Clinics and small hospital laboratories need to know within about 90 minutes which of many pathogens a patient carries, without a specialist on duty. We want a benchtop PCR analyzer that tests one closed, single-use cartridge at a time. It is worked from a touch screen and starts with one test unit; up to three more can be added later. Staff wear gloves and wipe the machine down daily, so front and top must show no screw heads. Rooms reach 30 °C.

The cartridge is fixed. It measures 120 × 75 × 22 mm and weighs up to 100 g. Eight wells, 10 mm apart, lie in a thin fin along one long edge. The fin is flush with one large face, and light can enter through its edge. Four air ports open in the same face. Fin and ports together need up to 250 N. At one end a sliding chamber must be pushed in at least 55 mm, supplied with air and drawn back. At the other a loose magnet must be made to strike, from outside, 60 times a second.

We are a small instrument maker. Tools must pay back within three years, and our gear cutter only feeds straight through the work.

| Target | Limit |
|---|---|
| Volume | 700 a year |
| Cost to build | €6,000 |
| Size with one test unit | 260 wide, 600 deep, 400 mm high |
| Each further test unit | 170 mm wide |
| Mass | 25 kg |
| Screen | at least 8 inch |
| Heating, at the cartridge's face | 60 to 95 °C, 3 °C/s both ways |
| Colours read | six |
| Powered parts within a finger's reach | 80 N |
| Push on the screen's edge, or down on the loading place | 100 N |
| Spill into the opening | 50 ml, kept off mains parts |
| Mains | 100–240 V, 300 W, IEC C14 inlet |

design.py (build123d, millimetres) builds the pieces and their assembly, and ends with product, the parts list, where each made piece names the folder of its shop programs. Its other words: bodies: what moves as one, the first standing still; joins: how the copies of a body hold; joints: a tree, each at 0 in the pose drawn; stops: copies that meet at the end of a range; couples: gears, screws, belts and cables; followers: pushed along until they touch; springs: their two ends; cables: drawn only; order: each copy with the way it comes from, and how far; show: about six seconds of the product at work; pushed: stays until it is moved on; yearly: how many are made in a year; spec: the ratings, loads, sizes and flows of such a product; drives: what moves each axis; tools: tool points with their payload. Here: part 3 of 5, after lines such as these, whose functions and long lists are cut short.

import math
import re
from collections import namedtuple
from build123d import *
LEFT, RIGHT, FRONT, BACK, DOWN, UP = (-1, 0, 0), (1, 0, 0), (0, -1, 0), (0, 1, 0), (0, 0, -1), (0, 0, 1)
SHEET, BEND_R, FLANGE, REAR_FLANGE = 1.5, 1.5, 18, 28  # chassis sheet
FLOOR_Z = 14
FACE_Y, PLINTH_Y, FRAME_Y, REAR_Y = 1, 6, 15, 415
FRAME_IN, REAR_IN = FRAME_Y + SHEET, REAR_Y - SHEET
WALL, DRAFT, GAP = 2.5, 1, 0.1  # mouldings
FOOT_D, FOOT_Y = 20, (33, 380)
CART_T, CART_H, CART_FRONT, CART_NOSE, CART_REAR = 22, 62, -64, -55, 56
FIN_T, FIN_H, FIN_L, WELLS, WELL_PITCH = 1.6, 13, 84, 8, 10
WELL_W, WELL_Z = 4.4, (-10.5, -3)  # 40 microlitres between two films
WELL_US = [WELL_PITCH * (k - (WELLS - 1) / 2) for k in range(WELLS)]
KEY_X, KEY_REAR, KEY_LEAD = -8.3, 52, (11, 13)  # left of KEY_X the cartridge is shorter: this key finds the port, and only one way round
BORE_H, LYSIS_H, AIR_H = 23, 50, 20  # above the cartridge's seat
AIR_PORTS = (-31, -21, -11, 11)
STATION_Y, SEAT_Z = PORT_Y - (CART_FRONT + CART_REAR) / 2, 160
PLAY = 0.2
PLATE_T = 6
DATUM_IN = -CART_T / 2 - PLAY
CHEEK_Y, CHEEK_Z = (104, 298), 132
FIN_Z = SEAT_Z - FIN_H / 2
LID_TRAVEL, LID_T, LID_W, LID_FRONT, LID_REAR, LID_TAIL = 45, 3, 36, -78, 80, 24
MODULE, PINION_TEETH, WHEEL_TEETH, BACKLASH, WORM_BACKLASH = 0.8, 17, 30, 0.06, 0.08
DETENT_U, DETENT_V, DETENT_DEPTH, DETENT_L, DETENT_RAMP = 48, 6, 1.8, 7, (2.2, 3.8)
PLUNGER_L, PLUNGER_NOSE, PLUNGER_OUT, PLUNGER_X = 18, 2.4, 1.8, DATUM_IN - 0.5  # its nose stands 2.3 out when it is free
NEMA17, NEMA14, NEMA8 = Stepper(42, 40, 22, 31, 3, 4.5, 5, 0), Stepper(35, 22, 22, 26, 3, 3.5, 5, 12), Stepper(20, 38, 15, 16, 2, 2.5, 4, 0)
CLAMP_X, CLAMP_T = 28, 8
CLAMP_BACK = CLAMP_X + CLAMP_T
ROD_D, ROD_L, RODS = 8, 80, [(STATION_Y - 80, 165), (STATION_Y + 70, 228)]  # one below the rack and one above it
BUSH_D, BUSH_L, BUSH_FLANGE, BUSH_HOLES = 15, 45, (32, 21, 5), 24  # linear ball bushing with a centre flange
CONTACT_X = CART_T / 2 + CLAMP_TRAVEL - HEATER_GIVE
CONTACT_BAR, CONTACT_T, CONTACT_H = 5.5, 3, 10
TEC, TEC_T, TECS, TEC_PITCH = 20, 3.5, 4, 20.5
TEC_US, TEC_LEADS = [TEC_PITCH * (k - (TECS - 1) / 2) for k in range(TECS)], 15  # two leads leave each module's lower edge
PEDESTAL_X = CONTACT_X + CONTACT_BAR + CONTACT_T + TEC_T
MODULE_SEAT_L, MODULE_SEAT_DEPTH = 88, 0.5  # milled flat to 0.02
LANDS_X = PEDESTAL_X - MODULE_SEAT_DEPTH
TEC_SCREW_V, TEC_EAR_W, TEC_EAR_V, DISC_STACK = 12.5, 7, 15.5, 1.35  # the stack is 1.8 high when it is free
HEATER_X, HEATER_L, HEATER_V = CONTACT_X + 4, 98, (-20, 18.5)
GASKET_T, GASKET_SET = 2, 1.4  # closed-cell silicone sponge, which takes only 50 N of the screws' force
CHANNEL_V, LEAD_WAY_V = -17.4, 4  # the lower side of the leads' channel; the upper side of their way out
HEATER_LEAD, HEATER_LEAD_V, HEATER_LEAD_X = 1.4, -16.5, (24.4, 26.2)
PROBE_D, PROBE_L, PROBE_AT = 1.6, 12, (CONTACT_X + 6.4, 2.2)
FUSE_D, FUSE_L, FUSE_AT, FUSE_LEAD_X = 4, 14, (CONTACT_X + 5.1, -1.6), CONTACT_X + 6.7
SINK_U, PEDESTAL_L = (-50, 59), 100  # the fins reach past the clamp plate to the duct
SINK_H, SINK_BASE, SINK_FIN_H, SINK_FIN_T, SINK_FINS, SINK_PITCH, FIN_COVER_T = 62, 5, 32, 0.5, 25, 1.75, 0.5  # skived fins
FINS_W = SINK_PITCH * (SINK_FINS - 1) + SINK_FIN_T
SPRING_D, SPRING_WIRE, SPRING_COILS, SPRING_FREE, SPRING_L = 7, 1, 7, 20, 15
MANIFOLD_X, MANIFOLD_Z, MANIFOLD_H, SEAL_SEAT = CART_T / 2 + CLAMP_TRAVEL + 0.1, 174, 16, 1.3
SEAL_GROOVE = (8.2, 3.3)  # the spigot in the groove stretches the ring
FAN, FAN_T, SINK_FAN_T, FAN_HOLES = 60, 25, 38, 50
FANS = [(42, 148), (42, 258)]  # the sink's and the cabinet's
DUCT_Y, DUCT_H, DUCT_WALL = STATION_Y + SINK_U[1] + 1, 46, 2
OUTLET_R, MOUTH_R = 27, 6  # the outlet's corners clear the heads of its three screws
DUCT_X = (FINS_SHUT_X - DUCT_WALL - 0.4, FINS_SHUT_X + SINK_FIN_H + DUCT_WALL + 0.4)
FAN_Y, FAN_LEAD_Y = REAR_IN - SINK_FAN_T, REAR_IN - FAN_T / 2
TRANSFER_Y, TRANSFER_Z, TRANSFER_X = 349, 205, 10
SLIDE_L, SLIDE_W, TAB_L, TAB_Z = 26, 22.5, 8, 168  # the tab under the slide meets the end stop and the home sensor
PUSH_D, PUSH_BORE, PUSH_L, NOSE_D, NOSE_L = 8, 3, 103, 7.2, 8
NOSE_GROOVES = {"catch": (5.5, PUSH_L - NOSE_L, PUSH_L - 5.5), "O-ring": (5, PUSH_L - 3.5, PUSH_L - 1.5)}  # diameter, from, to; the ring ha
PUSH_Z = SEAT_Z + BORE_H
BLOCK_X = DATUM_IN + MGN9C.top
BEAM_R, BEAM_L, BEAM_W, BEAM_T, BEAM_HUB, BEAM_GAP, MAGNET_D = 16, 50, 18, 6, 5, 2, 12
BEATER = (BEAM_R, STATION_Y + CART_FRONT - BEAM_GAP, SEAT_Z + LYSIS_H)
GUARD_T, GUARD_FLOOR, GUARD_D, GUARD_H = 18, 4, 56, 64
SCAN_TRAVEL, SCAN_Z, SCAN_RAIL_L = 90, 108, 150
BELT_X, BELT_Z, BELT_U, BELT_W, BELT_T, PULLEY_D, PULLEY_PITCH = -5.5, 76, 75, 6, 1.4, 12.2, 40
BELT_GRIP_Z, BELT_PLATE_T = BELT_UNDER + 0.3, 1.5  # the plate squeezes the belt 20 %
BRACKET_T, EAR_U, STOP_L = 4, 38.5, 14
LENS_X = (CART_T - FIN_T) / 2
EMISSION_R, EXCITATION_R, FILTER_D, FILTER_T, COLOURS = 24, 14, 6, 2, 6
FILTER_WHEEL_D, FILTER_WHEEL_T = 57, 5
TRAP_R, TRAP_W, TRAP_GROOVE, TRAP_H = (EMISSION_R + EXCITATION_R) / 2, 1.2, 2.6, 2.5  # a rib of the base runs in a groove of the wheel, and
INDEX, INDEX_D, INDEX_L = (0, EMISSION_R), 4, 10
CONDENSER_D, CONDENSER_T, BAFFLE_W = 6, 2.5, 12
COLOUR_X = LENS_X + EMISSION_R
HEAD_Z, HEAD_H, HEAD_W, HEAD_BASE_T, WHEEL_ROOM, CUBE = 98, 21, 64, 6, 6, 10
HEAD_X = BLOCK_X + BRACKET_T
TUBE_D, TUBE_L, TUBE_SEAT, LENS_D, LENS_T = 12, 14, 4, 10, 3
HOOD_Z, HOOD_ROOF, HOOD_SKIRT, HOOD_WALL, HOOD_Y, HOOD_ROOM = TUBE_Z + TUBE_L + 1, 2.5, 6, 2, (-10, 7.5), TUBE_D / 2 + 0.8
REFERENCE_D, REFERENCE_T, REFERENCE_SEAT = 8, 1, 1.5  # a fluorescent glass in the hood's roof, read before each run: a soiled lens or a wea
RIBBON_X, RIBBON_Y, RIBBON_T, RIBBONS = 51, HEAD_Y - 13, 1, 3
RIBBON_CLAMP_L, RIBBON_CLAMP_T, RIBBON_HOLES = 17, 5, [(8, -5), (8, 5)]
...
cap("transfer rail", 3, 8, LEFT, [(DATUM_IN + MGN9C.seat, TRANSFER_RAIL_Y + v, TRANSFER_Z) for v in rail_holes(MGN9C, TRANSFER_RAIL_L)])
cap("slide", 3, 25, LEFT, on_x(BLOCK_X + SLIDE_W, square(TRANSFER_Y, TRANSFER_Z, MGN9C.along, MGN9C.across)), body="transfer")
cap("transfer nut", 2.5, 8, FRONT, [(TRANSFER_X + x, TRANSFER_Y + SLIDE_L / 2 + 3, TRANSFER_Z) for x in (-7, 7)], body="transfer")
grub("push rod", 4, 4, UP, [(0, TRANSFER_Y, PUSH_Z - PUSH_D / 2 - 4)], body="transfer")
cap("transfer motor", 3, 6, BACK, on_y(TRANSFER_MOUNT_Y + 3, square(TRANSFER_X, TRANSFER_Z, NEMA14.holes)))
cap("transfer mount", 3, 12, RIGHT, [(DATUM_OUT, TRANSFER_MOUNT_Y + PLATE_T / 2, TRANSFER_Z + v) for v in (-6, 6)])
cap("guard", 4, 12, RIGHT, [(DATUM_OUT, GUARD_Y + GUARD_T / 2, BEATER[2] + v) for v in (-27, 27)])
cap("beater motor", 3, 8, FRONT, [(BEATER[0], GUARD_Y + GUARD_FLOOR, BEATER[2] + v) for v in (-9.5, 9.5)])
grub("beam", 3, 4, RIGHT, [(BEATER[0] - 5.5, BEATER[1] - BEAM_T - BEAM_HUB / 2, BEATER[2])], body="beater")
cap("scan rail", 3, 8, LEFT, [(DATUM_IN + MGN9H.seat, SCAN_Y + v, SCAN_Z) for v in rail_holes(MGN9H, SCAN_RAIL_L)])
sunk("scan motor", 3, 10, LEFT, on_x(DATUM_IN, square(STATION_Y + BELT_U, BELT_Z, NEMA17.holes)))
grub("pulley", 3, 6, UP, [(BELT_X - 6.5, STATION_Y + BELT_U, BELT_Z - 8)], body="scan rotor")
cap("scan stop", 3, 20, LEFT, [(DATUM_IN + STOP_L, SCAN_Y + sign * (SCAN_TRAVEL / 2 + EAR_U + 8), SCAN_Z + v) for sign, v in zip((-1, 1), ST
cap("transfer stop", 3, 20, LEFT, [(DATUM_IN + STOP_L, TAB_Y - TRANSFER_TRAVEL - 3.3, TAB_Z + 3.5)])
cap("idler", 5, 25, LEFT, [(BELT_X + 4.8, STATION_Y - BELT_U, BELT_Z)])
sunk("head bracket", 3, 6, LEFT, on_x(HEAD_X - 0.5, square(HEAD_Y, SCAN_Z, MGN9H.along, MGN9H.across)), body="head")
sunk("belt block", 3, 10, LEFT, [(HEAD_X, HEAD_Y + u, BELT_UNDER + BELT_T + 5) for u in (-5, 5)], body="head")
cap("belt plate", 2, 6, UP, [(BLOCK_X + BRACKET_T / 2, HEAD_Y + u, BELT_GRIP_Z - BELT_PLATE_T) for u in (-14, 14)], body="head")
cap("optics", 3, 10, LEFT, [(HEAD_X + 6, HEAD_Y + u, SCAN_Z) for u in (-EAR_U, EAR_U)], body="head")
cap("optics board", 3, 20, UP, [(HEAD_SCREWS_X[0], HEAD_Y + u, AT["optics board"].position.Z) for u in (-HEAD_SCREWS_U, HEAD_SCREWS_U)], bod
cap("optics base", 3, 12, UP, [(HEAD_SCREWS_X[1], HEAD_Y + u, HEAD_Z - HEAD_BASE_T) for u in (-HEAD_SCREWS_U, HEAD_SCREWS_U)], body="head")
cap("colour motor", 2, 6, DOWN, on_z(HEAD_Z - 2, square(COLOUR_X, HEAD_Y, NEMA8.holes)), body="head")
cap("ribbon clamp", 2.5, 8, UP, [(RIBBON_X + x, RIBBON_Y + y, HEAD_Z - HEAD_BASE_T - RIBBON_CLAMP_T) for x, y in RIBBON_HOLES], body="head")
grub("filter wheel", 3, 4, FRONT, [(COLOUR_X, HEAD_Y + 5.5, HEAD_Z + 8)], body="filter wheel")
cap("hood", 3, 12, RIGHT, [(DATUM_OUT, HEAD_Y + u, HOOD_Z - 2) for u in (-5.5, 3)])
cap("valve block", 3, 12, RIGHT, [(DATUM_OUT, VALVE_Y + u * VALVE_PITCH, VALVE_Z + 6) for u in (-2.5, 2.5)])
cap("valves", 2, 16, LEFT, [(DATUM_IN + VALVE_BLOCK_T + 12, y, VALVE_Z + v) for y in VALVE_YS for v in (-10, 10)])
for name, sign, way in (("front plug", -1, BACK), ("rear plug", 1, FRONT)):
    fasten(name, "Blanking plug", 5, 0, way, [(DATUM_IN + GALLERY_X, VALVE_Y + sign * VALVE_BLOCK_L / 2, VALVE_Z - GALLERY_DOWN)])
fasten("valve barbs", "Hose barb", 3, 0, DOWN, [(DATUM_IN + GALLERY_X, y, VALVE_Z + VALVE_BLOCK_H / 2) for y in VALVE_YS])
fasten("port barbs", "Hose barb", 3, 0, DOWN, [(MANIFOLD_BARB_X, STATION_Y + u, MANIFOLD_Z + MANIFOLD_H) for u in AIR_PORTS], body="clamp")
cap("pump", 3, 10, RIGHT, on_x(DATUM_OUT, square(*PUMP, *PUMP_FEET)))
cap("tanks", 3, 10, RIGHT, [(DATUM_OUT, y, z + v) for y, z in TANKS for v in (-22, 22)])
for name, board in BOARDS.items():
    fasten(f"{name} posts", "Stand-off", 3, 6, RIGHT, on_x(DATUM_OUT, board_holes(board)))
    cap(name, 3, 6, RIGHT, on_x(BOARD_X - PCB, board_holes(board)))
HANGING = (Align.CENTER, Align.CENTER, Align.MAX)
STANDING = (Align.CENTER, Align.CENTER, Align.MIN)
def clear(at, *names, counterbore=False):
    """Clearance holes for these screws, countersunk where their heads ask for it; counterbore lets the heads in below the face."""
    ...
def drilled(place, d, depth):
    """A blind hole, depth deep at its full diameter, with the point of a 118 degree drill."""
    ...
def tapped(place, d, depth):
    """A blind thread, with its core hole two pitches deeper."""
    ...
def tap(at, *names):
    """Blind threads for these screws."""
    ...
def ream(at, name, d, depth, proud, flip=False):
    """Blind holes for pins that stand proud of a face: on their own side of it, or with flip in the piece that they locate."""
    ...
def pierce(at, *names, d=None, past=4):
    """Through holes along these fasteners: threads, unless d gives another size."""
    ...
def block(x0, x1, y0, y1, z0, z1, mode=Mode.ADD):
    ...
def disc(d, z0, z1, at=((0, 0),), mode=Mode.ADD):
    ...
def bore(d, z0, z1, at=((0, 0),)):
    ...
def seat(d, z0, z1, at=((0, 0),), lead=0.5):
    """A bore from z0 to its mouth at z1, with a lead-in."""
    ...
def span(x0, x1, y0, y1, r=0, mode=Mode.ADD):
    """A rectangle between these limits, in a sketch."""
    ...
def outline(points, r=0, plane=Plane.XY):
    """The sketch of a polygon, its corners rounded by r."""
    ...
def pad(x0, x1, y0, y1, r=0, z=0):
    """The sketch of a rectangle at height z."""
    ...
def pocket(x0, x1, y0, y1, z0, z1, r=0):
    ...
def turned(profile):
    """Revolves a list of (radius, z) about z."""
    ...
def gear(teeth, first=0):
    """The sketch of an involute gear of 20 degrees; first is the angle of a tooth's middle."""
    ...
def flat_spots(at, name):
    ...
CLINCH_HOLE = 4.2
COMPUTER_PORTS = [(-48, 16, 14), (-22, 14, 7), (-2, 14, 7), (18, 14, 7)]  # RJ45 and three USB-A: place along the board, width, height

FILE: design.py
def make_port_manifold():
    thick, low = CLAMP_X - MANIFOLD_X, MANIFOLD_Z - SEAT_Z - AIR_H
    ports = [(-u, 0) for u in AIR_PORTS]
    with BuildPart() as manifold:
        extrude(pad(-FIN_L / 2 - 0.5, FIN_L / 2 + 0.5, low, low + MANIFOLD_H, 1), thick)
        bore(SEAL_GROOVE[0], thick - SEAL_SEAT, thick, ports)
        disc(SEAL_GROOVE[1], thick - SEAL_SEAT, thick, ports)
        for x, _ in ports:
            tapped(facing((x, low + MANIFOLD_H, thick / 2), BACK), 3, 5)
            drilled(facing((x, low + MANIFOLD_H, thick / 2), BACK), 2.5, low + MANIFOLD_H + 1)
        bore(1.6, thick / 2, thick, ports)
        clear("manifold", "manifold", counterbore=True)
    return manifold.part


# ================================================================ thermal stack
HEATER = (-HEATER_L / 2, HEATER_L / 2, *HEATER_V, 2)
GASKET_WINDOW = (-MODULE_SEAT_L / 2, MODULE_SEAT_L / 2, CHANNEL_V, TEC_EAR_V + PLAY, 1)
FRAME_LIP, HEATER_T = CONTACT_X + CONTACT_BAR - HEATER_X, LANDS_X - GASKET_SET - HEATER_X


def in_contact_plate(x, v):
    return facing((x, STATION_Y + FIN_L / 2, FIN_Z + v), BACK)


def make_contact_plate():
    with BuildPart() as plate:
        with BuildSketch() as shape:
            span(-FIN_L / 2, FIN_L / 2, -TEC / 2, TEC / 2, 2)
            for u in TEC_US:
                span(u - TEC_EAR_W / 2, u + TEC_EAR_W / 2, -TEC_EAR_V, TEC_EAR_V, 2)
            fillet([v for v in shape.vertices() if abs(v.Y) < TEC_SCREW_V and abs(v.X) < TEC_US[-1] + TEC_EAR_W], 3.1)  # the ears' roots
        extrude(amount=CONTACT_T)
        extrude(pad(-FIN_L / 2, FIN_L / 2, -CONTACT_H / 2, CONTACT_H / 2, 1.45), CONTACT_T + CONTACT_BAR)
        drilled(AT["contact"].inverse() * in_contact_plate(*PROBE_AT), PROBE_D + 0.05, PROBE_L)
        drilled(AT["contact"].inverse() * in_contact_plate(*FUSE_AT), FUSE_D + 0.05, FUSE_L)
        clear("contact", "modules")
    return plate.part


def make_heater_frame():
    """Keeps damp from the modules. Its lip lies flat between the disc springs and the contact plate's ears, so that it is only squeezed."""
    half = FIN_L / 2 + PLAY
    with BuildPart() as frame:
        extrude(pad(*HEATER), HEATER_T)
        pocket(-half, half, -CONTACT_H / 2 - PLAY, CONTACT_H / 2 + PLAY, 0, HEATER_T, 1.6)
        pocket(-half, half, CHANNEL_V, TEC_EAR_V + PLAY, FRAME_LIP, HEATER_T, 1.6)  # the modules, and under them the channel for their links and leads
        pocket(0, HEATER_L, CHANNEL_V, LEAD_WAY_V, FRAME_LIP, HEATER_T)  # the way out
        clear("heater frame", "modules")
    return frame.part


HEATER_LEADS = [*[(x, HEATER_LEAD_V, HEATER_LEAD) for x in HEATER_LEAD_X], (*PROBE_AT, 0.8),
                *[(FUSE_LEAD_X, FUSE_AT[1] + side * HEATER_LEAD / 2, HEATER_LEAD) for side in (-1, 1)]]  # x, height, diameter


def lead_potting():
    with BuildPart() as potting:
        block(FIN_L / 2 + PLAY, HEATER_L / 2, CHANNEL_V, LEAD_WAY_V, FRAME_LIP, HEATER_T)
        for x, v, d in HEATER_LEADS:
            with Locations(facing((0, v, x - HEATER_X), RIGHT)):
                Cylinder(d / 2 + 0.1, HEATER_L, align=STANDING, mode=Mode.SUBTRACT)
    return potting.part


def make_heater_gasket():
    with BuildPart() as gasket:
        extrude(pad(*HEATER), GASKET_T)
        extrude(pad(*GASKET_WINDOW), GASKET_T, mode=Mode.SUBTRACT)
    return gasket.part


def make_heat_sink():
    with BuildPart() as sink:
        block(*SINK_U, -SINK_H / 2, SINK_H / 2, 0, SINK_BASE)
        with Locations((sum(SINK_U) / 2, 0, SINK_BASE)), GridLocations(0, SINK_PITCH, 1, SINK_FINS):
            Box(SINK_U[1] - SINK_U[0], SINK_FIN_T, SINK_FIN_H, align=STANDING)
        block(-PEDESTAL_L / 2, PEDESTAL_L / 2, *HEATER_V, LANDS_X - CLAMP_BACK, 0)
        pocket(-MODULE_SEAT_L / 2, MODULE_SEAT_L / 2, -TEC / 2 - PLAY, TEC / 2 + PLAY, LANDS_X - CLAMP_BACK, PEDESTAL_X - CLAMP_BACK, 3.1)
        bore(4.2, 0, SINK_BASE, flat_spots("sink", "shoulders"))
        tap("sink", "modules")
        pierce("sink", "cut-out")
    return sink.part


FIN_COVER = (*SINK_U, -FINS_W / 2, FINS_W / 2, 1)


def make_fin_cover():  # closes the fins into channels, so that the duct draws air along their whole length
    with BuildPart() as cover:
        extrude(pad(*FIN_COVER), FIN_COVER_T)
    return cover.part


def make_heater_spring():
    with BuildPart() as spring:
        disc(SPRING_D, 0, SPRING_L)
        bore(SPRING_D - 2 * SPRING_WIRE, 0, SPRING_L)
    return spring.part


def duct_body(wall):
    """The duct from the fan to the sink's end, wall inside its skin."""
    fan_x, fan_z = FANS[0]
    neck, length, slope = FAN_Y - CHEEK_Y[1] - 2, FAN_Y - DUCT_Y, math.tan(math.radians(DRAFT / 2))
    outlet = (-FAN / 2, FAN / 2, -FAN / 2, FAN / 2)
    mouth = (DUCT_X[0] - fan_x, DUCT_X[1] - fan_x, FIN_Z - DUCT_H / 2 - fan_z, FIN_Z + DUCT_H / 2 - fan_z)
    sections = []
    for z, (x0, x1, y0, y1), r, less in ((0, outlet, OUTLET_R, 0), (8, outlet, OUTLET_R, 0.3), (neck, mouth, MOUTH_R, 0), (length, mouth, MOUTH_R, (length - neck) * slope)):
        less += wall
        with BuildSketch(Plane.XY.offset(z)) as section:
            span(x0 + less, x1 - less, y0 + less, y1 - less)
            fillet(section.vertices().sort_by_distance((FAN, FAN, 0))[1:], r - less)
            fillet(section.vertices().sort_by_distance((FAN, FAN, 0))[0], 4 - less)
        sections.append(section.sketch)
    with BuildPart() as body:
        loft(sections, ruled=True)
    return body.part


def duct_skin():
    with BuildPart() as skin:
        add(duct_body(0))
        extrude(pad(-FAN / 2 - 0.5, FAN / 2 + 0.5, -FAN / 2 - 0.5, FAN / 2 + 0.5, 2), DUCT_WALL)
    return skin.part


def make_air_duct():
    with BuildPart() as duct:
        add(duct_skin())
        add(duct_body(DUCT_WALL), mode=Mode.SUBTRACT)
        bore(CLEARANCE[4], 0, DUCT_WALL, flat_spots("duct", "duct"))
    return duct.part


# ================================================================ transfer drive and bead beater
def make_transfer_mount():
    with BuildPart() as mount:
        extrude(pad(DATUM_IN - TRANSFER_X, 19, -19, 19, 1.5), PLATE_T)
        seat(NEMA14.pilot + 0.1, PLATE_T, 0)  # NEMA 14
        clear("transfer mount", "transfer motor", counterbore=True)
        tap("transfer mount", "transfer mount")
    return mount.part


def make_transfer_slide():
    x0, x1, rod = BLOCK_X - TRANSFER_X, BLOCK_X + SLIDE_W - TRANSFER_X, (-TRANSFER_X, PUSH_Z - TRANSFER_Z)
    tab = TAB_Z - TRANSFER_Z
    with BuildPart() as slide:
        with BuildSketch() as shape:
            Polygon((x0, 11), (x0, -16), (rod[0] - 10, -17.5), (rod[0] - 10, tab), (rod[0] + 1, tab), (x1, -11), (x1, 11), align=None)
            fillet(shape.vertices().sort_by_distance((x0, -16, 0))[0], 3.1)
        extrude(amount=SLIDE_L)
        block(rod[0] - 10, x1, tab, rod[1] - 7, TAB_L, SLIDE_L, Mode.SUBTRACT)
        seat(8.1, SLIDE_L, 0)
        seat(PUSH_D, 0, SLIDE_L, [rod])
        clear("slide", "slide")
        tap("slide", "transfer nut")
        ream("slide", "slide pins", DOWEL_TIGHT, DOWEL_L - 2.5, 3)
        pierce("slide", "push rod", past=2)
    return slide.part


PUSH_R = PUSH_D / 2 - 0.015
PUSH_PROFILE = [(PUSH_BORE / 2, 0), (PUSH_R - 0.3, 0), (PUSH_R, 0.3), (PUSH_R, PUSH_L - NOSE_L), (NOSE_D / 2, PUSH_L - NOSE_L),
                (NOSE_D / 2, PUSH_L - 0.5), (NOSE_D / 2 - 0.5, PUSH_L), (PUSH_BORE / 2, PUSH_L)]


def make_push_rod():
    with BuildPart() as rod:
        turned(PUSH_PROFILE)
        for d, z0, z1 in NOSE_GROOVES.values():
            add(ring(PUSH_D + 1, d, z0, z1), mode=Mode.SUBTRACT)
        tapped(facing((0, 0, 0), DOWN), 5, 5)
    return rod.part


def make_beater_guard():
    wall = DATUM_IN - BEATER[0]
    with BuildPart() as guard:
        extrude(pad(wall, GUARD_H / 2, -GUARD_H / 2, GUARD_H / 2, 2), GUARD_T)
        with BuildSketch(Plane.XY.offset(GUARD_FLOOR)):
            Circle(GUARD_D / 2)
            span(wall - 1, 0, -15, 15)
        extrude(amount=GUARD_T, mode=Mode.SUBTRACT)
        seat(10.05, GUARD_FLOOR, 0)
        clear("guard", "beater motor")
        tap("guard", "guard")
    return guard.part


def make_beater_beam():
    with BuildPart() as beam:
        extrude(pad(-BEAM_W / 2, BEAM_W / 2, -BEAM_L / 2, BEAM_L / 2, 5), BEAM_T)
        disc(11, BEAM_T, BEAM_T + BEAM_HUB)
        seat(MAGNET_D + 0.1, 1, BEAM_T, [(0, -BEAM_R), (0, BEAM_R)], 0.3)  # a floor of 1 keeps the magnets off the cartridge
        seat(4.02, 0, BEAM_T + BEAM_HUB, lead=0.3)
        pierce("beam", "beam", past=1)
    return beam.part


# ================================================================ optical head
def make_head_bracket():
    low, half, sole = BELT_GRIP_Z - SCAN_Z, EAR_U + 4.5, HEAD_Z - SCAN_Z  # the front ear lies flush with the housing's: both are the home sensor's target
    with BuildPart() as bracket:
        extrude(outline([(-18, low), (18, low), (18, -12), (half, -12), (half, 12), (-half, 12), (-half, sole), (-18, sole)], 3.1), BRACKET_T)
        clear("head bracket", "head bracket", counterbore=True)
        clear("head bracket", "belt block")
        pierce("head bracket", "optics")
        tap("head bracket", "belt plate")
    return bracket.part


def make_belt_block():
    with BuildPart() as belt_block:
        block(-8, 0, -10, 10, 0, 10)
        pierce("belt block", "belt block")
    return belt_block.part


def make_belt_plate():
    with BuildPart() as plate:
        extrude(pad(-8, BRACKET_T + 1, -17.5, 17.5, 1), BELT_PLATE_T)
        clear("belt plate", "belt plate")
    return plate.part


def make_optical_housing():
    x0, half, ear = HEAD_X - COLOUR_X, HEAD_W / 2, EAR_U + 4.5
    with BuildPart() as housing:
        with BuildSketch() as shape:
            span(x0, half, -half, half)
            span(x0, x0 + 6, -ear, ear)
            fillet(shape.vertices().group_by(Axis.X)[-1], 6)
            fillet(shape.vertices().group_by(Axis.X)[1].filter_by_position(Axis.Y, -half, half), 3.1)
        extrude(amount=HEAD_H)
        bore(FILTER_WHEEL_D + 1, 0, WHEEL_ROOM)
        bore(13, 0, 17)  # the wheel's hub
        with BuildSketch():  # beam splitter and mirror prism, with reliefs for their corners
            span(-EMISSION_R - CUBE / 2, -EXCITATION_R + CUBE / 2, -CUBE / 2 - 2.2, CUBE / 2 + 2.2, 2.1)
        extrude(amount=WHEEL_ROOM + CUBE, mode=Mode.SUBTRACT)
        seat(TUBE_D, HEAD_H - TUBE_SEAT, HEAD_H, [(-EMISSION_R, 0)], 0.3)
        bore(8, 0, HEAD_H, [(-EMISSION_R, 0)])
        clear("optics", "optics")
        tap("optics", "optics board", "optics base")
    return housing.part


BEAMS = [(-EMISSION_R, 0), (-EXCITATION_R, 0)]


def make_optical_base():
    with BuildPart() as base:
        with BuildSketch() as shape:
            span(HEAD_X - COLOUR_X, HEAD_W / 2, -HEAD_W / 2, HEAD_W / 2)
            fillet(shape.vertices().group_by(Axis.X)[-1], 6)
        extrude(amount=HEAD_BASE_T)
        seat(NEMA8.pilot + 0.1, HEAD_BASE_T, 0)  # NEMA 8
        extrude(pad(-EMISSION_R - BAFFLE_W / 2, -NEMA8.side / 2 - 0.5, -BAFFLE_W / 2, BAFFLE_W / 2, 2), -HEAD_SPACER)
        add(ring(2 * TRAP_R + TRAP_W, 2 * TRAP_R - TRAP_W, HEAD_BASE_T, HEAD_BASE_T + TRAP_H))
        bore(5.4, -HEAD_SPACER, HEAD_BASE_T, BEAMS)
        bore(INDEX_D + 0.1, 0, HEAD_BASE_T, [INDEX])
        bore(9, -HEAD_SPACER, 2 - HEAD_SPACER, BEAMS[:1])
        bore(CONDENSER_D + 0.1, HEAD_BASE_T - CONDENSER_T - 0.5, HEAD_BASE_T, BEAMS)
        clear("optics base", "optics board", "optics base")
        clear("optics base", "colour motor", counterbore=True)
        tap("optics base", "ribbon clamp")
    return base.part


def filter_spots(radius):
    return [(-radius * math.cos(2 * math.pi * k / COLOURS), radius * math.sin(2 * math.pi * k / COLOURS)) for k in range(COLOURS)]


FILTER_SPOTS = filter_spots(EMISSION_R) + filter_spots(EXCITATION_R)


def make_filter_wheel():
    with BuildPart() as wheel:
        disc(FILTER_WHEEL_D, 0, FILTER_WHEEL_T)
        disc(11, 0, 10)
        seat(4.02, 0, 10, lead=0.3)
        bore(FILTER_D + 0.1, FILTER_WHEEL_T - FILTER_T, FILTER_WHEEL_T, FILTER_SPOTS)
        bore(FILTER_D - 0.8, 0, FILTER_WHEEL_T, FILTER_SPOTS)
        add(ring(2 * TRAP_R + TRAP_GROOVE, 2 * TRAP_R - TRAP_GROOVE, 0, TRAP_H), mode=Mode.SUBTRACT)
        bore(3.1, 0, 2, [INDEX])
        pierce("filter wheel", "filter wheel", past=1)
    return wheel.part


TUBE_R = TUBE_D / 2 - 0.04
TUBE_PROFILE = [(4, 0), (TUBE_R - 0.3, 0), (TUBE_R, 0.3), (TUBE_R, TUBE_L - 0.3), (TUBE_R - 0.3, TUBE_L),
                (LENS_D / 2 + 0.05, TUBE_L), (LENS_D / 2 + 0.05, TUBE_L - LENS_T), (4, TUBE_L - LENS_T)]


def make_lens_tube():
    with BuildPart() as tube:
        turned(TUBE_PROFILE)
    return tube.part


def make_lens_hood():
    """Roofs the parked objective against what comes down the port; its skirt sheds drops clear of the lens."""
    with BuildPart() as hood:
        extrude(pad(DATUM_IN - LENS_X, HOOD_ROOM + HOOD_WALL, *HOOD_Y, 1, -HOOD_SKIRT), HOOD_SKIRT + HOOD_ROOF)
        pocket(-HOOD_ROOM, HOOD_ROOM, -HOOD_ROOM, HOOD_Y[1] + TUBE_D, -HOOD_SKIRT, 0, 4.1)
        bore(REFERENCE_D + 0.1, 0, REFERENCE_SEAT)
        tap("hood", "hood")
    return hood.part


def make_valve_block():
    """Every valve joins the gallery to the barb above it: first the two tanks, which are shut off at rest, then ports and rod, which are vented at rest."""
    half, top = VALVE_BLOCK_L / 2, VALVE_BLOCK_H / 2
    stations = [y - VALVE_Y for y in VALVE_YS]
    with BuildPart() as manifold:
        block(-half, half, -top, top, 0, VALVE_BLOCK_T)
        for sign, way in ((-1, LEFT), (1, RIGHT)):
            tapped(facing((sign * half, -GALLERY_DOWN, GALLERY_X), way), 5, 5)
            drilled(facing((sign * half, -GALLERY_DOWN, GALLERY_X), way), 4.2, half + 1)
        for u in stations:
            tapped(facing((u, top, GALLERY_X), BACK), 3, 5)
            drilled(facing((u, top, GALLERY_X), BACK), 2.5, top - 2)
        bore(1.6, GALLERY_X, VALVE_BLOCK_T, [(u, v) for u in stations for v in (-GALLERY_DOWN, 3)])
        tap("valve block", "valves", "valve block")
    return manifold.part


# ================================================================ standard parts and bought units but for glass, display and USB socket
def hexagon(across, z0, z1, mode=Mode.ADD):
    with BuildSketch(Plane.XY.offset(z0)) as shape:
        RegularPolygon(across / 2, 6, major_radius=False)
    extrude(shape.sketch, z1 - z0, mode=mode)


def ring(outer, inner, z0, z1):
    with BuildPart() as part:
        disc(outer, z0, z1)
        if inner:
            bore(inner, z0, z1)
    return part.part


def slab(x, y, z):
    with BuildPart() as part:
        Box(x, y, z, align=STANDING)
    return part.part


def o_ring(inner, cord):
    with BuildPart() as part:
        Torus((inner + cord) / 2, cord / 2)
    return part.part


def hex_nut(d, across, high):
    with BuildPart() as nut:
        hexagon(across, 0, high)
        bore(d, 0, high)
    return nut.part


def lock_nut():
    with BuildPart() as nut:
        add(hex_nut(5, 8, 4.7))
        turned([(2.5, 4.7), (3.75, 4.7), (3.2, 6.2), (2.5, 6.2)])
    return nut.part


def fastener(kind):
    s = next(s for s in SETS.values() if s.kind == kind)
    d, r, length = s.d, s.d / 2, s.length
    shank = [(r, 0.12 * d - length), (0.38 * d, -length), (0, -length)]
    point = [(r, 0.8 * d - length), (0.1 * d, -length), (0, -length)]
    with BuildPart() as part:
        if kind.startswith("Cap"):
            turned([(0, d), (CAP_HEAD[d] / 2 - 0.08 * d, d), (CAP_HEAD[d] / 2, 0.9 * d), (CAP_HEAD[d] / 2, 0), (r, 0), *shank])
            hexagon(0.78 * d, 0.45 * d, d, Mode.SUBTRACT)
        elif kind.startswith("Countersunk"):
            head = d * SUNK_HEAD / 2
            turned([(0, 0), (head, 0), (r, r - head), *shank])
            hexagon(0.65 * d, -0.44 * d, 0, Mode.SUBTRACT)
        elif kind.startswith("Button"):
            turned([(0, 0.55 * d), (0.39 * d, 0.55 * d), (0.68 * d, 0.4 * d), (0.87 * d, 0.22 * d), (0.95 * d, 0.08 * d), (0.95 * d, 0), (r, 0), *shank])
            hexagon(0.62 * d, 0.2 * d, d, Mode.SUBTRACT)
        elif kind.startswith("Tapping"):
            turned([(0, 0.83 * d), (0.62 * d, 0.83 * d), (0.95 * d, 0.45 * d), (0.95 * d, 0), (r, 0), *point])
            for x, y in ((0.5 * d, 0.1 * d), (0.1 * d, 0.5 * d)):
                block(-x, x, -y, y, 0.45 * d, d, Mode.SUBTRACT)
        elif kind.startswith("Set"):
            turned([(0, 0), (r, 0), *shank])
            hexagon(0.5 * d, -1.56, 0, Mode.SUBTRACT)
        elif kind.startswith("Dowel"):
            disc(d, 0, length)
            chamfer(part.edges().filter_by(GeomType.CIRCLE), 0.3)
        elif kind.startswith("Clinch nut"):
            body, high, neck = {3: (6.3, 1.5, CLINCH_HOLE), 4: (7.9, 2, 5.4)}[d]
            turned([(r, -0.9), (neck / 2, -0.9), (neck / 2, 0), (body / 2, 0), (body / 2, high), (r, high)])
        elif kind.startswith("Clinch stand-off"):
            turned([(r, 0), (CLINCH_HOLE / 2, 0), (CLINCH_HOLE / 2, length), (r, length)])
        elif kind.startswith("Stand-off"):
            hexagon(5.5, 0, STANDOFF)
            turned([(0, 0), (r, 0), *shank])
            bore(d, STANDOFF - 6, STANDOFF)
        elif kind.startswith("Shoulder"):
            top = SINK_BASE + SPRING_L
            turned([(0, top + 3), (3.5, top + 3), (3.5, top), (2, top), (2, 0), (r, 0), *shank])
            hexagon(2.5, top + 1, top + 3, Mode.SUBTRACT)
        elif kind.startswith("Blanking"):
            hexagon(8, 0, 3)
            disc(d, -4, 0)
        else:  # hose barb for 2 mm bore
            hexagon(5, 0, 3)
            turned([(0, -3), (r, -3), (r, 3), (1.1, 3), (1.1, 5.5), (1.4, 5.5), (1, 8), (0, 8)])
            bore(1.2, -3, 8)
    return part.part


MOTOR_THREAD = 5

def stator(m):
    """A stepper's case, its face on z = 0 and its socket toward +x."""
    with BuildPart() as motor:
        for z0, z1, corner in ((-m.length, -0.78 * m.length, 0.07), (-0.78 * m.length, -0.2 * m.length, 0.14), (-0.2 * m.length, 0, 0.07)):
            with BuildSketch(Plane.XY.offset(z0)) as section:
                Rectangle(m.side, m.side)
                chamfer(section.vertices(), corner * m.side)
            extrude(amount=z1 - z0)
        disc(m.pilot, 0, 2)
        if m.encoder:
            disc(0.85 * m.side, -m.length - m.encoder, -m.length)
        block(m.side / 2, m.side / 2 + 4, -0.18 * m.side, 0.18 * m.side, -m.length, 7 - m.length)
        bore(m.shaft + 0.06, 2 - m.length, 2)
        bore(m.side * 0.52, 6.95 - m.length, -6.95)
        bore(m.screw, -m.thread, 0, square(0, 0, m.holes))
    return motor.part


def rotor(m, length, screw=0):
    """A stepper's rotor: its shaft has a flat toward +x, or is a lead screw of that diameter."""
    with BuildPart() as part:
        disc(m.shaft, 2.5 - m.length, length)
        disc(m.side * 0.52 - 0.4, 7 - m.length, -7)
        if screw:
            disc(screw, 2.5, length)
        else:
            block(m.shaft / 2 - 0.5, m.shaft, -3, 3, 3, length, Mode.SUBTRACT)
    return part.part


def can_motor(d, length, spigot, holes):
    with BuildPart() as motor:
        disc(d, -length, 0)
        chamfer(motor.edges().filter_by(GeomType.CIRCLE), 0.5)
        disc(spigot, 0, 2)
        block(-5, 5, -2.5, 2.5, -length - 3, -length)
        bore(4.06, -16, 2)
        bore(10.2, -14.05, -7.95)
        bore(3, -MOTOR_THREAD, 0, holes)
    return motor.part


def can_shaft(length):
    with BuildPart() as shaft:
        disc(4, -15.5, length)
        disc(10, -14, -8)
        block(1.5, 3, -3, 3, 3, length, Mode.SUBTRACT)
    return shaft.part


LID_MOTOR_HOLES, BEATER_HOLES, LID_MOTOR_L, BEATER_MOTOR_L = [(-8.5, 0), (8.5, 0)], [(0, -9.5), (0, 9.5)], 50, 24


def lid_pinion():
    with BuildPart() as pinion:
        extrude(gear(PINION_TEETH, -90), LID_T)
        with BuildSketch():
            Circle(2.02)
            span(1.52, 3, -3, 3, mode=Mode.SUBTRACT)
        extrude(amount=LID_T, mode=Mode.SUBTRACT)
    return pinion.part


def rail_section(rail, play):
    w, h = rail.w / 2 + play, rail.h
    half = [(w, -play), (w, h - 3.2 + play), (w - 0.9, h - 2.3 + play), (w - 0.9, h - 1.9 - play), (w, h - 1 - play), (w, h + play)]
    return outline(half + [(-a, b) for a, b in half[::-1]], plane=Plane.YZ)


def ball_rail(rail, length):
    holes = [(x, 0) for x in rail_holes(rail, length)]
    with BuildPart() as part:
        extrude(rail_section(rail, 0), length / 2, both=True)
        bore(3.5, 0, rail.h, holes)
        bore(6, rail.seat, rail.h, holes)
    return part.part


def rail_block(rail):
    with BuildPart() as part:
        block(-rail.block_l / 2, rail.block_l / 2, -rail.block_w / 2, rail.block_w / 2, rail.under, rail.top)
        extrude(rail_section(rail, 0.02), rail.block_l, both=True, mode=Mode.SUBTRACT)
        bore(3, rail.top - rail.thread, rail.top, square(0, 0, rail.along, rail.across))
    return part.part


def lead_nut(screw, body, length, flange_l, flange_t, hole_at, hole):
    with BuildPart() as nut:
        with BuildSketch(Plane.XY.offset(-flange_t)):
            Circle(flange_l / 2)
            Rectangle(flange_l + 1, 11, mode=Mode.INTERSECT)
        extrude(amount=flange_t)
        disc(body, 0, length)
        bore(screw, -flange_t, length)
        bore(hole, -flange_t, 0, [(-hole_at, 0), (hole_at, 0)])
    return nut.part


def plunger():
    with BuildPart() as body:
        turned([(0, -PLUNGER_L), (2.5, -PLUNGER_L), (2.5, -0.5), (2, 0), (0, 0)])
        bore(PLUNGER_NOSE, -8, 0)
        hexagon(2.5, -PLUNGER_L, 3 - PLUNGER_L, Mode.SUBTRACT)
    return body.part


def plunger_pin():
    r = PLUNGER_NOSE / 2
    with BuildPart() as pin:
        with BuildSketch(Plane.XZ):
            with BuildLine():
                Polyline((0, PLUNGER_OUT), (0, -5), (r, -5), (r, PLUNGER_OUT - r))
                TangentArc((0, PLUNGER_OUT), (r, PLUNGER_OUT - r), tangent=(1, 0))
            make_face()
        revolve(axis=Axis.Z)
    return pin.part


def guide_rod():
    with BuildPart() as rod:
        disc(ROD_D, 0, ROD_L)
        chamfer(rod.edges().filter_by(GeomType.CIRCLE), 0.3)
        bore(4, 0, 10)
        bore(4, ROD_L - 10, ROD_L)
    return rod.part


def guide_bush():
    length, width, thick = BUSH_FLANGE
    with BuildPart() as bush:
        with BuildSketch(Plane.XY.offset((BUSH_L - thick) / 2)):
            Circle(length / 2)
            Rectangle(length + 1, width, mode=Mode.INTERSECT)
        extrude(amount=thick)
        disc(BUSH_D, 0, BUSH_L)
        bore(ROD_D + 0.02, 0, BUSH_L)
        bore(CLEARANCE[3], 0, BUSH_L, [(side * BUSH_HOLES / 2, 0) for side in (-1, 1)])
    return bush.part


def belt_teeth():
    """20 teeth of GT2 on a wheel whose middle lies on z = 0."""
    with BuildSketch() as grooves:
        with PolarLocations(PULLEY_D / 2 - 0.15, 20):
            Circle(0.55)
    extrude(grooves.sketch, 3.5, both=True, mode=Mode.SUBTRACT)


def pulley():
    with BuildPart() as part:
        disc(PULLEY_D, -3.5, 3.5)
        belt_teeth()
        disc(16, -9.5, -3.5)
        disc(16, 3.5, 4.5)
        bore(5.02, -9.5, 4.5)
        with Locations(facing((8, 0, -6.5), RIGHT)):
            Cylinder(1.5, 7, align=HANGING, mode=Mode.SUBTRACT)
    return part.part


def idler_wheel():
    with BuildPart() as part:
        turned([(4.05, -4.5), (8, -4.5), (8, -3.5), (PULLEY_D / 2, -3.5), (PULLEY_D / 2, 3.5), (8, 3.5), (8, 4.5), (4.05, 4.5),
                (4.05, 2.05), (5.05, 2.05), (5.05, -2.05), (4.05, -2.05)])
        belt_teeth()
    return part.part


def idler_sleeve():
    with BuildPart() as part:
        disc(8, DATUM_IN - BELT_X, 4.8)
        disc(10, -2, 2)
        bore(5.1, -6, 5)
    return part.part


def belt():
    with BuildPart() as part:
        with BuildSketch():
            SlotCenterToCenter(2 * BELT_U, PULLEY_D + 2 * BELT_T)
            SlotCenterToCenter(2 * BELT_U, PULLEY_D, mode=Mode.SUBTRACT)
        extrude(amount=BELT_W / 2, both=True)
    return part.part


def sensor():
    with BuildPart() as part:
        block(-8, 20, -6, 6, 0, 12)
        chamfer(part.edges().filter_by(Axis.Z), 1)
        bore(3.2, 0, 12, [(u, 0) for u in SENSOR_HOLES])
        bore(6, SENSOR_SEAT, 12, [(u, 0) for u in SENSOR_HOLES])
    return part.part


def reader():
    with BuildPart() as part:
        block(-14, 14, -7, 7, -12, 0)
        bore(8, -1.5, 0)
        bore(2, -12, 0, [(-11, 0), (11, 0)])
    return part.part


PUMP_BARBS = {"pressure": (-7, 18), "vacuum": (7, -18)}


def pump():
    """Two heads on one motor: one draws room air through a filter, the other blows off through a silencer."""
    with BuildPart() as part:
        extrude(pad(-15, 15, -28, 28, 3), 30)
        with Locations(facing((15, 0, 15), RIGHT)):
            Cylinder(13.5, 33, align=STANDING)
        disc(3, 30, 38, PUMP_BARBS.values())
        disc(9, 30, 38, [(-x, y) for x, y in PUMP_BARBS.values()])
        bore(1.5, 24, 38, [(side * x, y) for x, y in PUMP_BARBS.values() for side in (-1, 1)])
        bore(3, 0, 7, square(0, 0, *PUMP_FEET))
    return part.part


def pump_buffer():
    with BuildPart() as part:
        disc(8, 0, BUFFER)
        disc(3, BUFFER, BUFFER + 6)
        bore(3, 0, 4.5)
    return part.part


TANK_PORTS = [(0, -22), (0, 0)]  # sensor and relief valve


def tank():
    with BuildPart() as part:
        extrude(Plane.XZ * pad(-TANK / 2, TANK / 2, 0, TANK, 5), TANK_L / 2, both=True)
        extrude(Plane.XZ * pad(2 - TANK / 2, TANK / 2 - 2, 6.5, TANK - 4, 3), TANK_L / 2 - 2, both=True, mode=Mode.SUBTRACT)
        disc(3, TANK, TANK + 8, [(-5, 30), (5, 18)])
        bore(1.5, TANK - 5, TANK + 8, [(-5, 30), (5, 18)])
        bore(5, TANK - 5, TANK, TANK_PORTS)
        bore(3, 0, MOTOR_THREAD, [(0, -22), (0, 22)])
    return part.part


def pressure_sensor():
    with BuildPart() as part:
        disc(5, -4, 0)
        hexagon(10, 0, 4)
        disc(11, 4, 22)
        bore(1.5, -4, 2)
    return part.part


def relief_valve():
    with BuildPart() as part:
        disc(5, -4, 0)
        hexagon(8, 0, 4)
        disc(7.5, 4, 16)
        bore(2, -4, 2)
        bore(3, 13, 16)
    return part.part


def valve():
    with BuildPart() as part:
        block(-5, 5, -13, 13, 0, 12)
        extrude(pad(-5, 5, -7, 7, 1.5, 12), 20)
        bore(2.3, 0, 12, [(0, -10), (0, 10)])
        bore(1.6, 0, 6, [(0, -GALLERY_DOWN), (0, 3)])
        block(-0.8, 0.8, -GALLERY_DOWN, 3, 4, 6, Mode.SUBTRACT)
    return part.part


def elbow():
    with BuildPart() as part:
        disc(5, -4, 0)
        disc(8, 0, 7)
        with Locations(facing((0, 0, 4), RIGHT)):
            Cylinder(1.4, 11, align=STANDING)
            Cylinder(0.7, 11, align=STANDING, mode=Mode.SUBTRACT)
        bore(2, -4, 5.5)
    return part.part


def fan(thick):
    """Its outlet face on z = 0."""
    with BuildPart() as part:
        extrude(pad(-FAN / 2, FAN / 2, -FAN / 2, FAN / 2, 4), thick)
        bore(FAN - 3, 0, thick)
        disc(26, 0, thick - 3)
        with PolarLocations(20, 4):
            Box(19, 2, 2, align=STANDING)
        with Locations(*[Rot(0, 0, k * 360 / 7) * Pos(19, 0, (thick + 1) / 2) * Rot(40, 0, 0) for k in range(7)]):
            Box(16, 15, 0.8)
        bore(4, 0, thick, square(0, 0, FAN_HOLES))
    return part.part


def supply():
    w, length, h = PSU_SIZE
    with BuildPart() as part:
        block(-w / 2, w / 2, -length / 2, length / 2, 0, h)
        block(-28, 28, length / 2, length / 2 + 10, 4, 16)  # terminals: +24 V, 0 V, a second pair, earth, N, L
        with Locations(*[(side * w / 2, y, h / 2 + 3) for side in (-1, 1) for y in range(-90, 91, 15)]):  # vents in the sides; the top is closed
            Box(2, 4, 16, mode=Mode.SUBTRACT)
        bore(3, 0, 6, square(0, 0, 46, 160))
    return part.part


def inlet():
    with BuildPart() as part:
        extrude(pad(-33, 33, -16, 16, 3), 2)
        block(-23.5, 23.5, -13.8, 13.8, -24, 0)
        extrude(outline([(-21, -12), (-9, -12), (-4.5, -7), (-4.5, 7), (-9, 12), (-21, 12)], 1.5, Plane.XY.offset(-14)), 16, mode=Mode.SUBTRACT)
        for x, y in ((-15, -7), (-15, 7), (-11, 0)):  # IEC 60320 C14
            block(x - 2, x + 2, y - 1, y + 1, -14, -1)
        block(-2, 7, -11, 11, 2, 2.8)  # fuse drawer
        block(10, 21, -9, 9, 2, 5)  # rocker
        for y in (-8, 0, 8):
            block(-3, 3, y - 0.4, y + 0.4, -31, -24)
        bore(3.4, 0, 2, [(-28, 0), (28, 0)])
    return part.part


def d_shape(grow, z):
    return outline([(-8.2 - grow, 4 + grow), (-7 - grow, -4 - grow), (7 + grow, -4 - grow), (8.2 + grow, 4 + grow)], 2 + grow, Plane.XY.offset(z))


def link_socket():
    with BuildPart() as part:
        extrude(pad(-15.4, 15.4, -6.2, 6.2, 1, -3), 3)
        extrude(d_shape(0, -9), 15)
        bore(3, -3, 0, [(-12.5, 0), (12.5, 0)])
    return part.part


def link_plug(top):
    with BuildPart() as part:
        extrude(d_shape(0.6, SHEET + 0.3), top - SHEET - 0.3)
        extrude(d_shape(0, 0), 6, mode=Mode.SUBTRACT)
    return part.part


def usb_socket():
    with BuildPart() as part:
        extrude(pad(-15, 15, -4.5, 4.5, 2, -3), 3)
        extrude(pad(-7.2, 7.2, -3.5, 3.5, 0.6, -16), 16 + FRAME_IN - FACE_Y - PLAY)
        block(-6.25, 6.25, -2.55, 2.55, 6, 16, Mode.SUBTRACT)  # USB-A
        block(-5.5, 5.5, 0.1, 1.9, 6, 14.5)
        bore(3, -3, 0, [(-12, 0), (12, 0)])
    return part.part


def standby_button():
    with BuildPart() as part:
        turned([(0, -22), (8, -22), (8, 0), (9, 0), (9, 0.8), (8.2, 1.5), (6.5, 1.5), (6.5, 1), (6, 1), (6, 1.8), (0, 1.8)])
    return part.part


COMPUTER_PLUGS = {"screen": (30, 58), "reader": (10, 58), "link": (-25, 58), "button": (44, 35), "usb": (44, -30), "light": (44, -50)}


def computer():
    with BuildPart() as part:
        extrude(pad(-COMPUTER.w / 2, COMPUTER.w / 2, -COMPUTER.h / 2, COMPUTER.h / 2, 2), PCB)
        for z, width, high in COMPUTER_PORTS:
            edge = COMPUTER.y - REAR_Y - 0.5
            block(edge, edge + 19, z - width / 2, z + width / 2, PCB, PCB + high)
            block(edge, edge + 10, z - width / 2 + 1, z + width / 2 - 1, PCB + 1, PCB + high - 1, Mode.SUBTRACT)
        block(-22, 28, -28, 28, PCB, 5)
        with Locations(*[(x, 0, 5) for x in range(-21, 28, 6)]):
            Box(1.5, 56, 12, align=STANDING)
        with Locations(*[(x, y, PCB) for x, y in COMPUTER_PLUGS.values()]):
            Box(9, 9, 6, align=STANDING)
        bore(3.2, 0, PCB, square(0, 0, COMPUTER.w - 2 * BOARD_INSET, COMPUTER.h - 2 * BOARD_INSET))
    return part.part


def grommet(hole, wall):
    with BuildPart() as part:
        r = hole / 2
        turned([(r - 1.5, -1.5), (r + 1.5, -1.5), (r + 1.5, 0), (r, 0), (r, wall), (r + 1.5, wall), (r + 1.5, wall + 1.5), (r - 1.5, wall + 1.5)])
    return part.part


def cable_clip():
    with BuildPart() as part:
        extrude(pad(-6, 6, -6, 6, 1), 1.5)
        with Locations(facing((0, 0, CLIP_EYE), RIGHT)):
            Cylinder(2.8, 3)
            Cylinder(1.6, 3, mode=Mode.SUBTRACT)
    return part.part


def ribbon_clamp():
    half = RIBBON_CLAMP_L / 2
    with BuildPart() as part:
        extrude(pad(-6, 11.5, -half, half, 1), RIBBON_CLAMP_T)
        block(-4.5, 4.5, -half, half, 0, RIBBONS * RIBBON_T + 0.2, Mode.SUBTRACT)
        bore(3.1, 0, RIBBON_CLAMP_T, RIBBON_HOLES)
    return part.part


def foot():
    with BuildPart() as part:
        Cone(0.42 * FOOT_D, FOOT_D / 2, FLOOR_Z, align=HANGING)
        bore(4, -10, 0)
    return part.part


def lug(hole, length, thick):
    """A ring terminal, or the tab of a thermal cut-out, with its barrel toward +x."""
    with BuildPart() as part:
        disc(2 * hole, 0, thick)
        block(0, length, -2.8, 2.8, 0, thick)
        block(length - 7, length, -2.8, 2.8, 0, 4)
        bore(hole, 0, thick)
    return part.part


def lens(d, thick, edge):
    with BuildPart() as part:
        with BuildSketch(Plane.XZ):
            with BuildLine():
                Polyline((0, thick), (0, 0), (d / 2, 0), (d / 2, edge))
                TangentArc((0, thick), (d / 2, edge), tangent=(1, 0))
            make_face()
        revolve(axis=Axis.Z)
    return part.part


def prism():
    with BuildPart() as part:
        extrude(outline([(-CUBE / 2, 0), (CUBE / 2, 0), (-CUBE / 2, CUBE)], plane=Plane.XZ), CUBE / 2, both=True)
    return part.part


# ================================================================ the test cartridge
FILM = 0.2
CART_X = CART_T / 2 - FILM
CART_SIDE = [(CART_REAR, 6), (50, 0), (-50, 0), (CART_NOSE, 5), (CART_NOSE, 22), (CART_FRONT, 26), (CART_FRONT, CART_H),
             (41, CART_H), (48, 55), (50, 47), (CART_REAR, 43)]
CART_FIN = [(-FIN_L / 2, 4), (-FIN_L / 2, 0), (3 - FIN_L / 2, -FIN_H), (FIN_L / 2 - 3, -FIN_H), (FIN_L / 2, 0), (FIN_L / 2, 4)]
CART_ROOMS = [[(40, 60), (23, 60), (23, 50), (44, 54)], [(21.5, 60), (13, 60), (13, 48), (21.5, 49.7)], [(11.5, 60), (0, 60), (0, 54), (11.5, 54)],
              [(11.5, 52.5), (0, 52.5), (0, 45), (11.5, 47.5)], [(46, 52), (-50, 31), (-50, 24), (47, 45)],
              [(49, 42), (49, 16), (42, 14), (36, 3), (24, 3), (2, 32)], [(21, 5), (17, 5), (-2, 31), (1, 31)], [(15, 5), (11, 5), (-7, 30), (-4, 30)],
              [(9, 5), (5, 5), (-12, 29), (-9, 29)], [(1, 5), (-10, 5), (-10, 20)], [(-12, 5), (-30, 5), (-20, 19), (-12, 19)],
              [(-32, 6), (-32, 19), (-23, 19)], [(-34, 5), (-42, 5), (-42, 19), (-34, 19)], [(-44, 5), (-51, 13), (-51, 19), (-44, 19)],
              [(43, 3), (38.5, 3), (43, 12)]]
SLIDER_L, SLIDER_HOME, SLIDER_SOCKET, BORE_END, BORE_HALF = 36, CART_REAR - 2, NOSE_L + 0.4, -40.5, (6.2, 12.7)
FINGER_W, FINGER_ROOT, FINGER_TURN, SOCKET_R = 4, (-12, 7.4), 12.5, 4.85
FINGER = [(-12, 6.9), (-1.6, 6.9), (-1.6, 4.95), (-0.4, 5.25), (-0.4, 15), (-1.4, 15.1), (-2.6, 13.7), (-2.6, 7.9), (-12, 7.9)]  # arm, barb and cam
SAMPLE_PORT = (-32, LYSIS_H)
LYSIS_MAGNET_L, LYSIS_TRAVEL = 10, 3
LYSIS_FROM = CART_FRONT + 2
LYSIS_TO = LYSIS_FROM + LYSIS_MAGNET_L + LYSIS_TRAVEL


def side_sketch(points, x, r=0):
    return outline(points, r, Plane.YZ.offset(x))


def cartridge_housing():
    with BuildPart() as housing:
        extrude(side_sketch(CART_SIDE, -CART_X), 2 * CART_X)
        with BuildPart(mode=Mode.INTERSECT):
            extrude(pad(-CART_X, CART_X, CART_NOSE, KEY_REAR, 2.4), CART_H)
            extrude(pad(KEY_X, CART_X, CART_NOSE, CART_REAR, 2.4), 22)
            extrude(pad(KEY_X, CART_X, CART_FRONT, CART_REAR, 2.4, 22), CART_H)
        extrude(side_sketch([(CART_NOSE, 0), (CART_NOSE + KEY_LEAD[0], 0), (CART_NOSE, KEY_LEAD[1])], -CART_X), KEY_X + CART_X, mode=Mode.SUBTRACT)
        extrude(side_sketch(CART_FIN, CART_T / 2 - FIN_T + FILM), FIN_T - 2 * FILM)
        for room in CART_ROOMS:  # reagent stores, waste and swab chamber
            extrude(side_sketch(room, -CART_X), 3.4, mode=Mode.SUBTRACT)
        detent, middle = Plane.XZ.offset(DETENT_L / 2 - DETENT_U), DETENT_V + 0.4  # a ramp of 30 degrees leads the plunger into its groove
        for notch in ([(-CART_X, 0), (DETENT_RAMP[0] - CART_X, 0), (-CART_X, DETENT_RAMP[1])],
                      [(-CART_X, middle - DETENT_DEPTH), (DETENT_DEPTH - CART_X, middle), (-CART_X, middle + DETENT_DEPTH)]):
            extrude(outline(notch, plane=detent), DETENT_L + 1, dir=BACK, mode=Mode.SUBTRACT)
        for u in WELL_US:
            block(0, CART_X, u - WELL_W / 2, u + WELL_W / 2, *WELL_Z, Mode.SUBTRACT)
        block(-BORE_HALF[0], BORE_HALF[0], BORE_END, CART_REAR, BORE_H - BORE_HALF[1], BORE_H + BORE_HALF[1], Mode.SUBTRACT)  # the transfer chamber's bore
        mouth = [(SLIDER_HOME - 7, BORE_HALF[1]), (SLIDER_HOME - 1.6, 15.2), (CART_REAR, 15.2)]  # here its fingers spring open
        extrude(side_sketch([(u, BORE_H + v) for u, v in mouth] + [(u, BORE_H - v) for u, v in mouth[::-1]], 0), FINGER_W / 2 + 0.3, both=True, mode=Mode.SUBTRACT)
        block(-7, 7, CART_FRONT, LYSIS_FROM, LYSIS_H - 7, LYSIS_H + 7, Mode.SUBTRACT)
        block(-6, 6, LYSIS_FROM, LYSIS_TO, LYSIS_H - 6, LYSIS_H + 6, Mode.SUBTRACT)  # lysis chamber; liquid and beads pass the round magnet in its corners
        block(-CART_X, 3 - CART_X, SAMPLE_PORT[0] - 8, SAMPLE_PORT[0] + 8, SAMPLE_PORT[1] - 8, SAMPLE_PORT[1] + 8, Mode.SUBTRACT)
        block(-CART_X, 0, SAMPLE_PORT[0] - 4, SAMPLE_PORT[0] + 4, SAMPLE_PORT[1] - 4, SAMPLE_PORT[1] + 4, Mode.SUBTRACT)
        block(-2, 0, LYSIS_TO, SAMPLE_PORT[0], LYSIS_H - 4, LYSIS_H - 2, Mode.SUBTRACT)  # the sample's way into the lysis chamber
        block(-7, 7, 46, CART_REAR, 47, 55, Mode.SUBTRACT)  # swab port
        with Locations(*[facing((CART_X, u, AIR_H), RIGHT) for u in AIR_PORTS]):
            Cylinder(1, 5, align=HANGING, mode=Mode.SUBTRACT)
    return housing.part


def cartridge_port_film():
    with BuildPart() as film:
        extrude(side_sketch([(53, 6), (49, 1), (40, 1), (39, 0.5 - FIN_H), (-39, 0.5 - FIN_H), (-40, 1), (-49, 1), (-52, 5), (-52, 24), (-61, 27),
                             (-61, 61), (40, 61), (47, 54), (49, 46), (53, 43)], CART_X), FILM)
        with Locations(*[facing((CART_T / 2, u, AIR_H), RIGHT) for u in AIR_PORTS]):
            Cylinder(1, 1, align=HANGING, mode=Mode.SUBTRACT)
    return film.part


def cartridge_cover_film():
    with BuildPart() as film:
        extrude(side_sketch([(49.5, 14.5), (44, 13), (44, 1), (-43, 1), (-52, 11.5), (-52, 34), (-2, 43), (-2, 61.5), (41, 61.5), (47.5, 54), (49.5, 45)], -CART_T / 2), FILM)
    return film.part


def transfer_chamber():
    root, mouth = FINGER_ROOT[0], -3
    with BuildPart() as chamber:
        block(-6, 6, -SLIDER_L, root, -12.5, 12.5)
        block(-4.5, 4.5, 2 - SLIDER_L, root - 1.5, -10.5, 10.5, Mode.SUBTRACT)
        with Locations(facing((0, mouth, 0), BACK)):
            Cylinder(SOCKET_R, mouth - root, align=HANGING)
            Cylinder(NOSE_D / 2 + 0.1, SLIDER_SOCKET + mouth, align=HANGING, mode=Mode.SUBTRACT)  # squeezes the rod's O-ring 20 %
            Cone(NOSE_D / 2 + 0.1, NOSE_D / 2 + 0.8, 1.2, align=HANGING, mode=Mode.SUBTRACT)
            Cylinder(1, 12, align=HANGING, mode=Mode.SUBTRACT)
    return chamber.part


def chamber_finger():
    """As the rod pushes the chamber in, the bore bends the finger into the rod's catch groove; so the rod also draws the chamber back."""
    with BuildPart() as finger:
        extrude(side_sketch(FINGER, 0), FINGER_W / 2, both=True)
    return finger.part


def chamber_stop():
    """Two of these are welded into the bore behind the chamber. They stop it at home, so that the rod draws its O-ring out of the socket."""
    with BuildPart() as stop:
        block(FINGER_W / 2 + 0.3, BORE_HALF[0], FINGER_ROOT[0], 0, -BORE_HALF[1], BORE_HALF[1])
        with Locations(facing((0, 0, 0), BACK)):
            Cylinder(SOCKET_R + 0.35, -FINGER_ROOT[0], align=HANGING, mode=Mode.SUBTRACT)
    return stop.part


def magnet_cap():
    with BuildPart() as part:
        disc(11.6, 0.5, LYSIS_MAGNET_L / 2)
        bore(9, 0, 3.5)
    return part.part
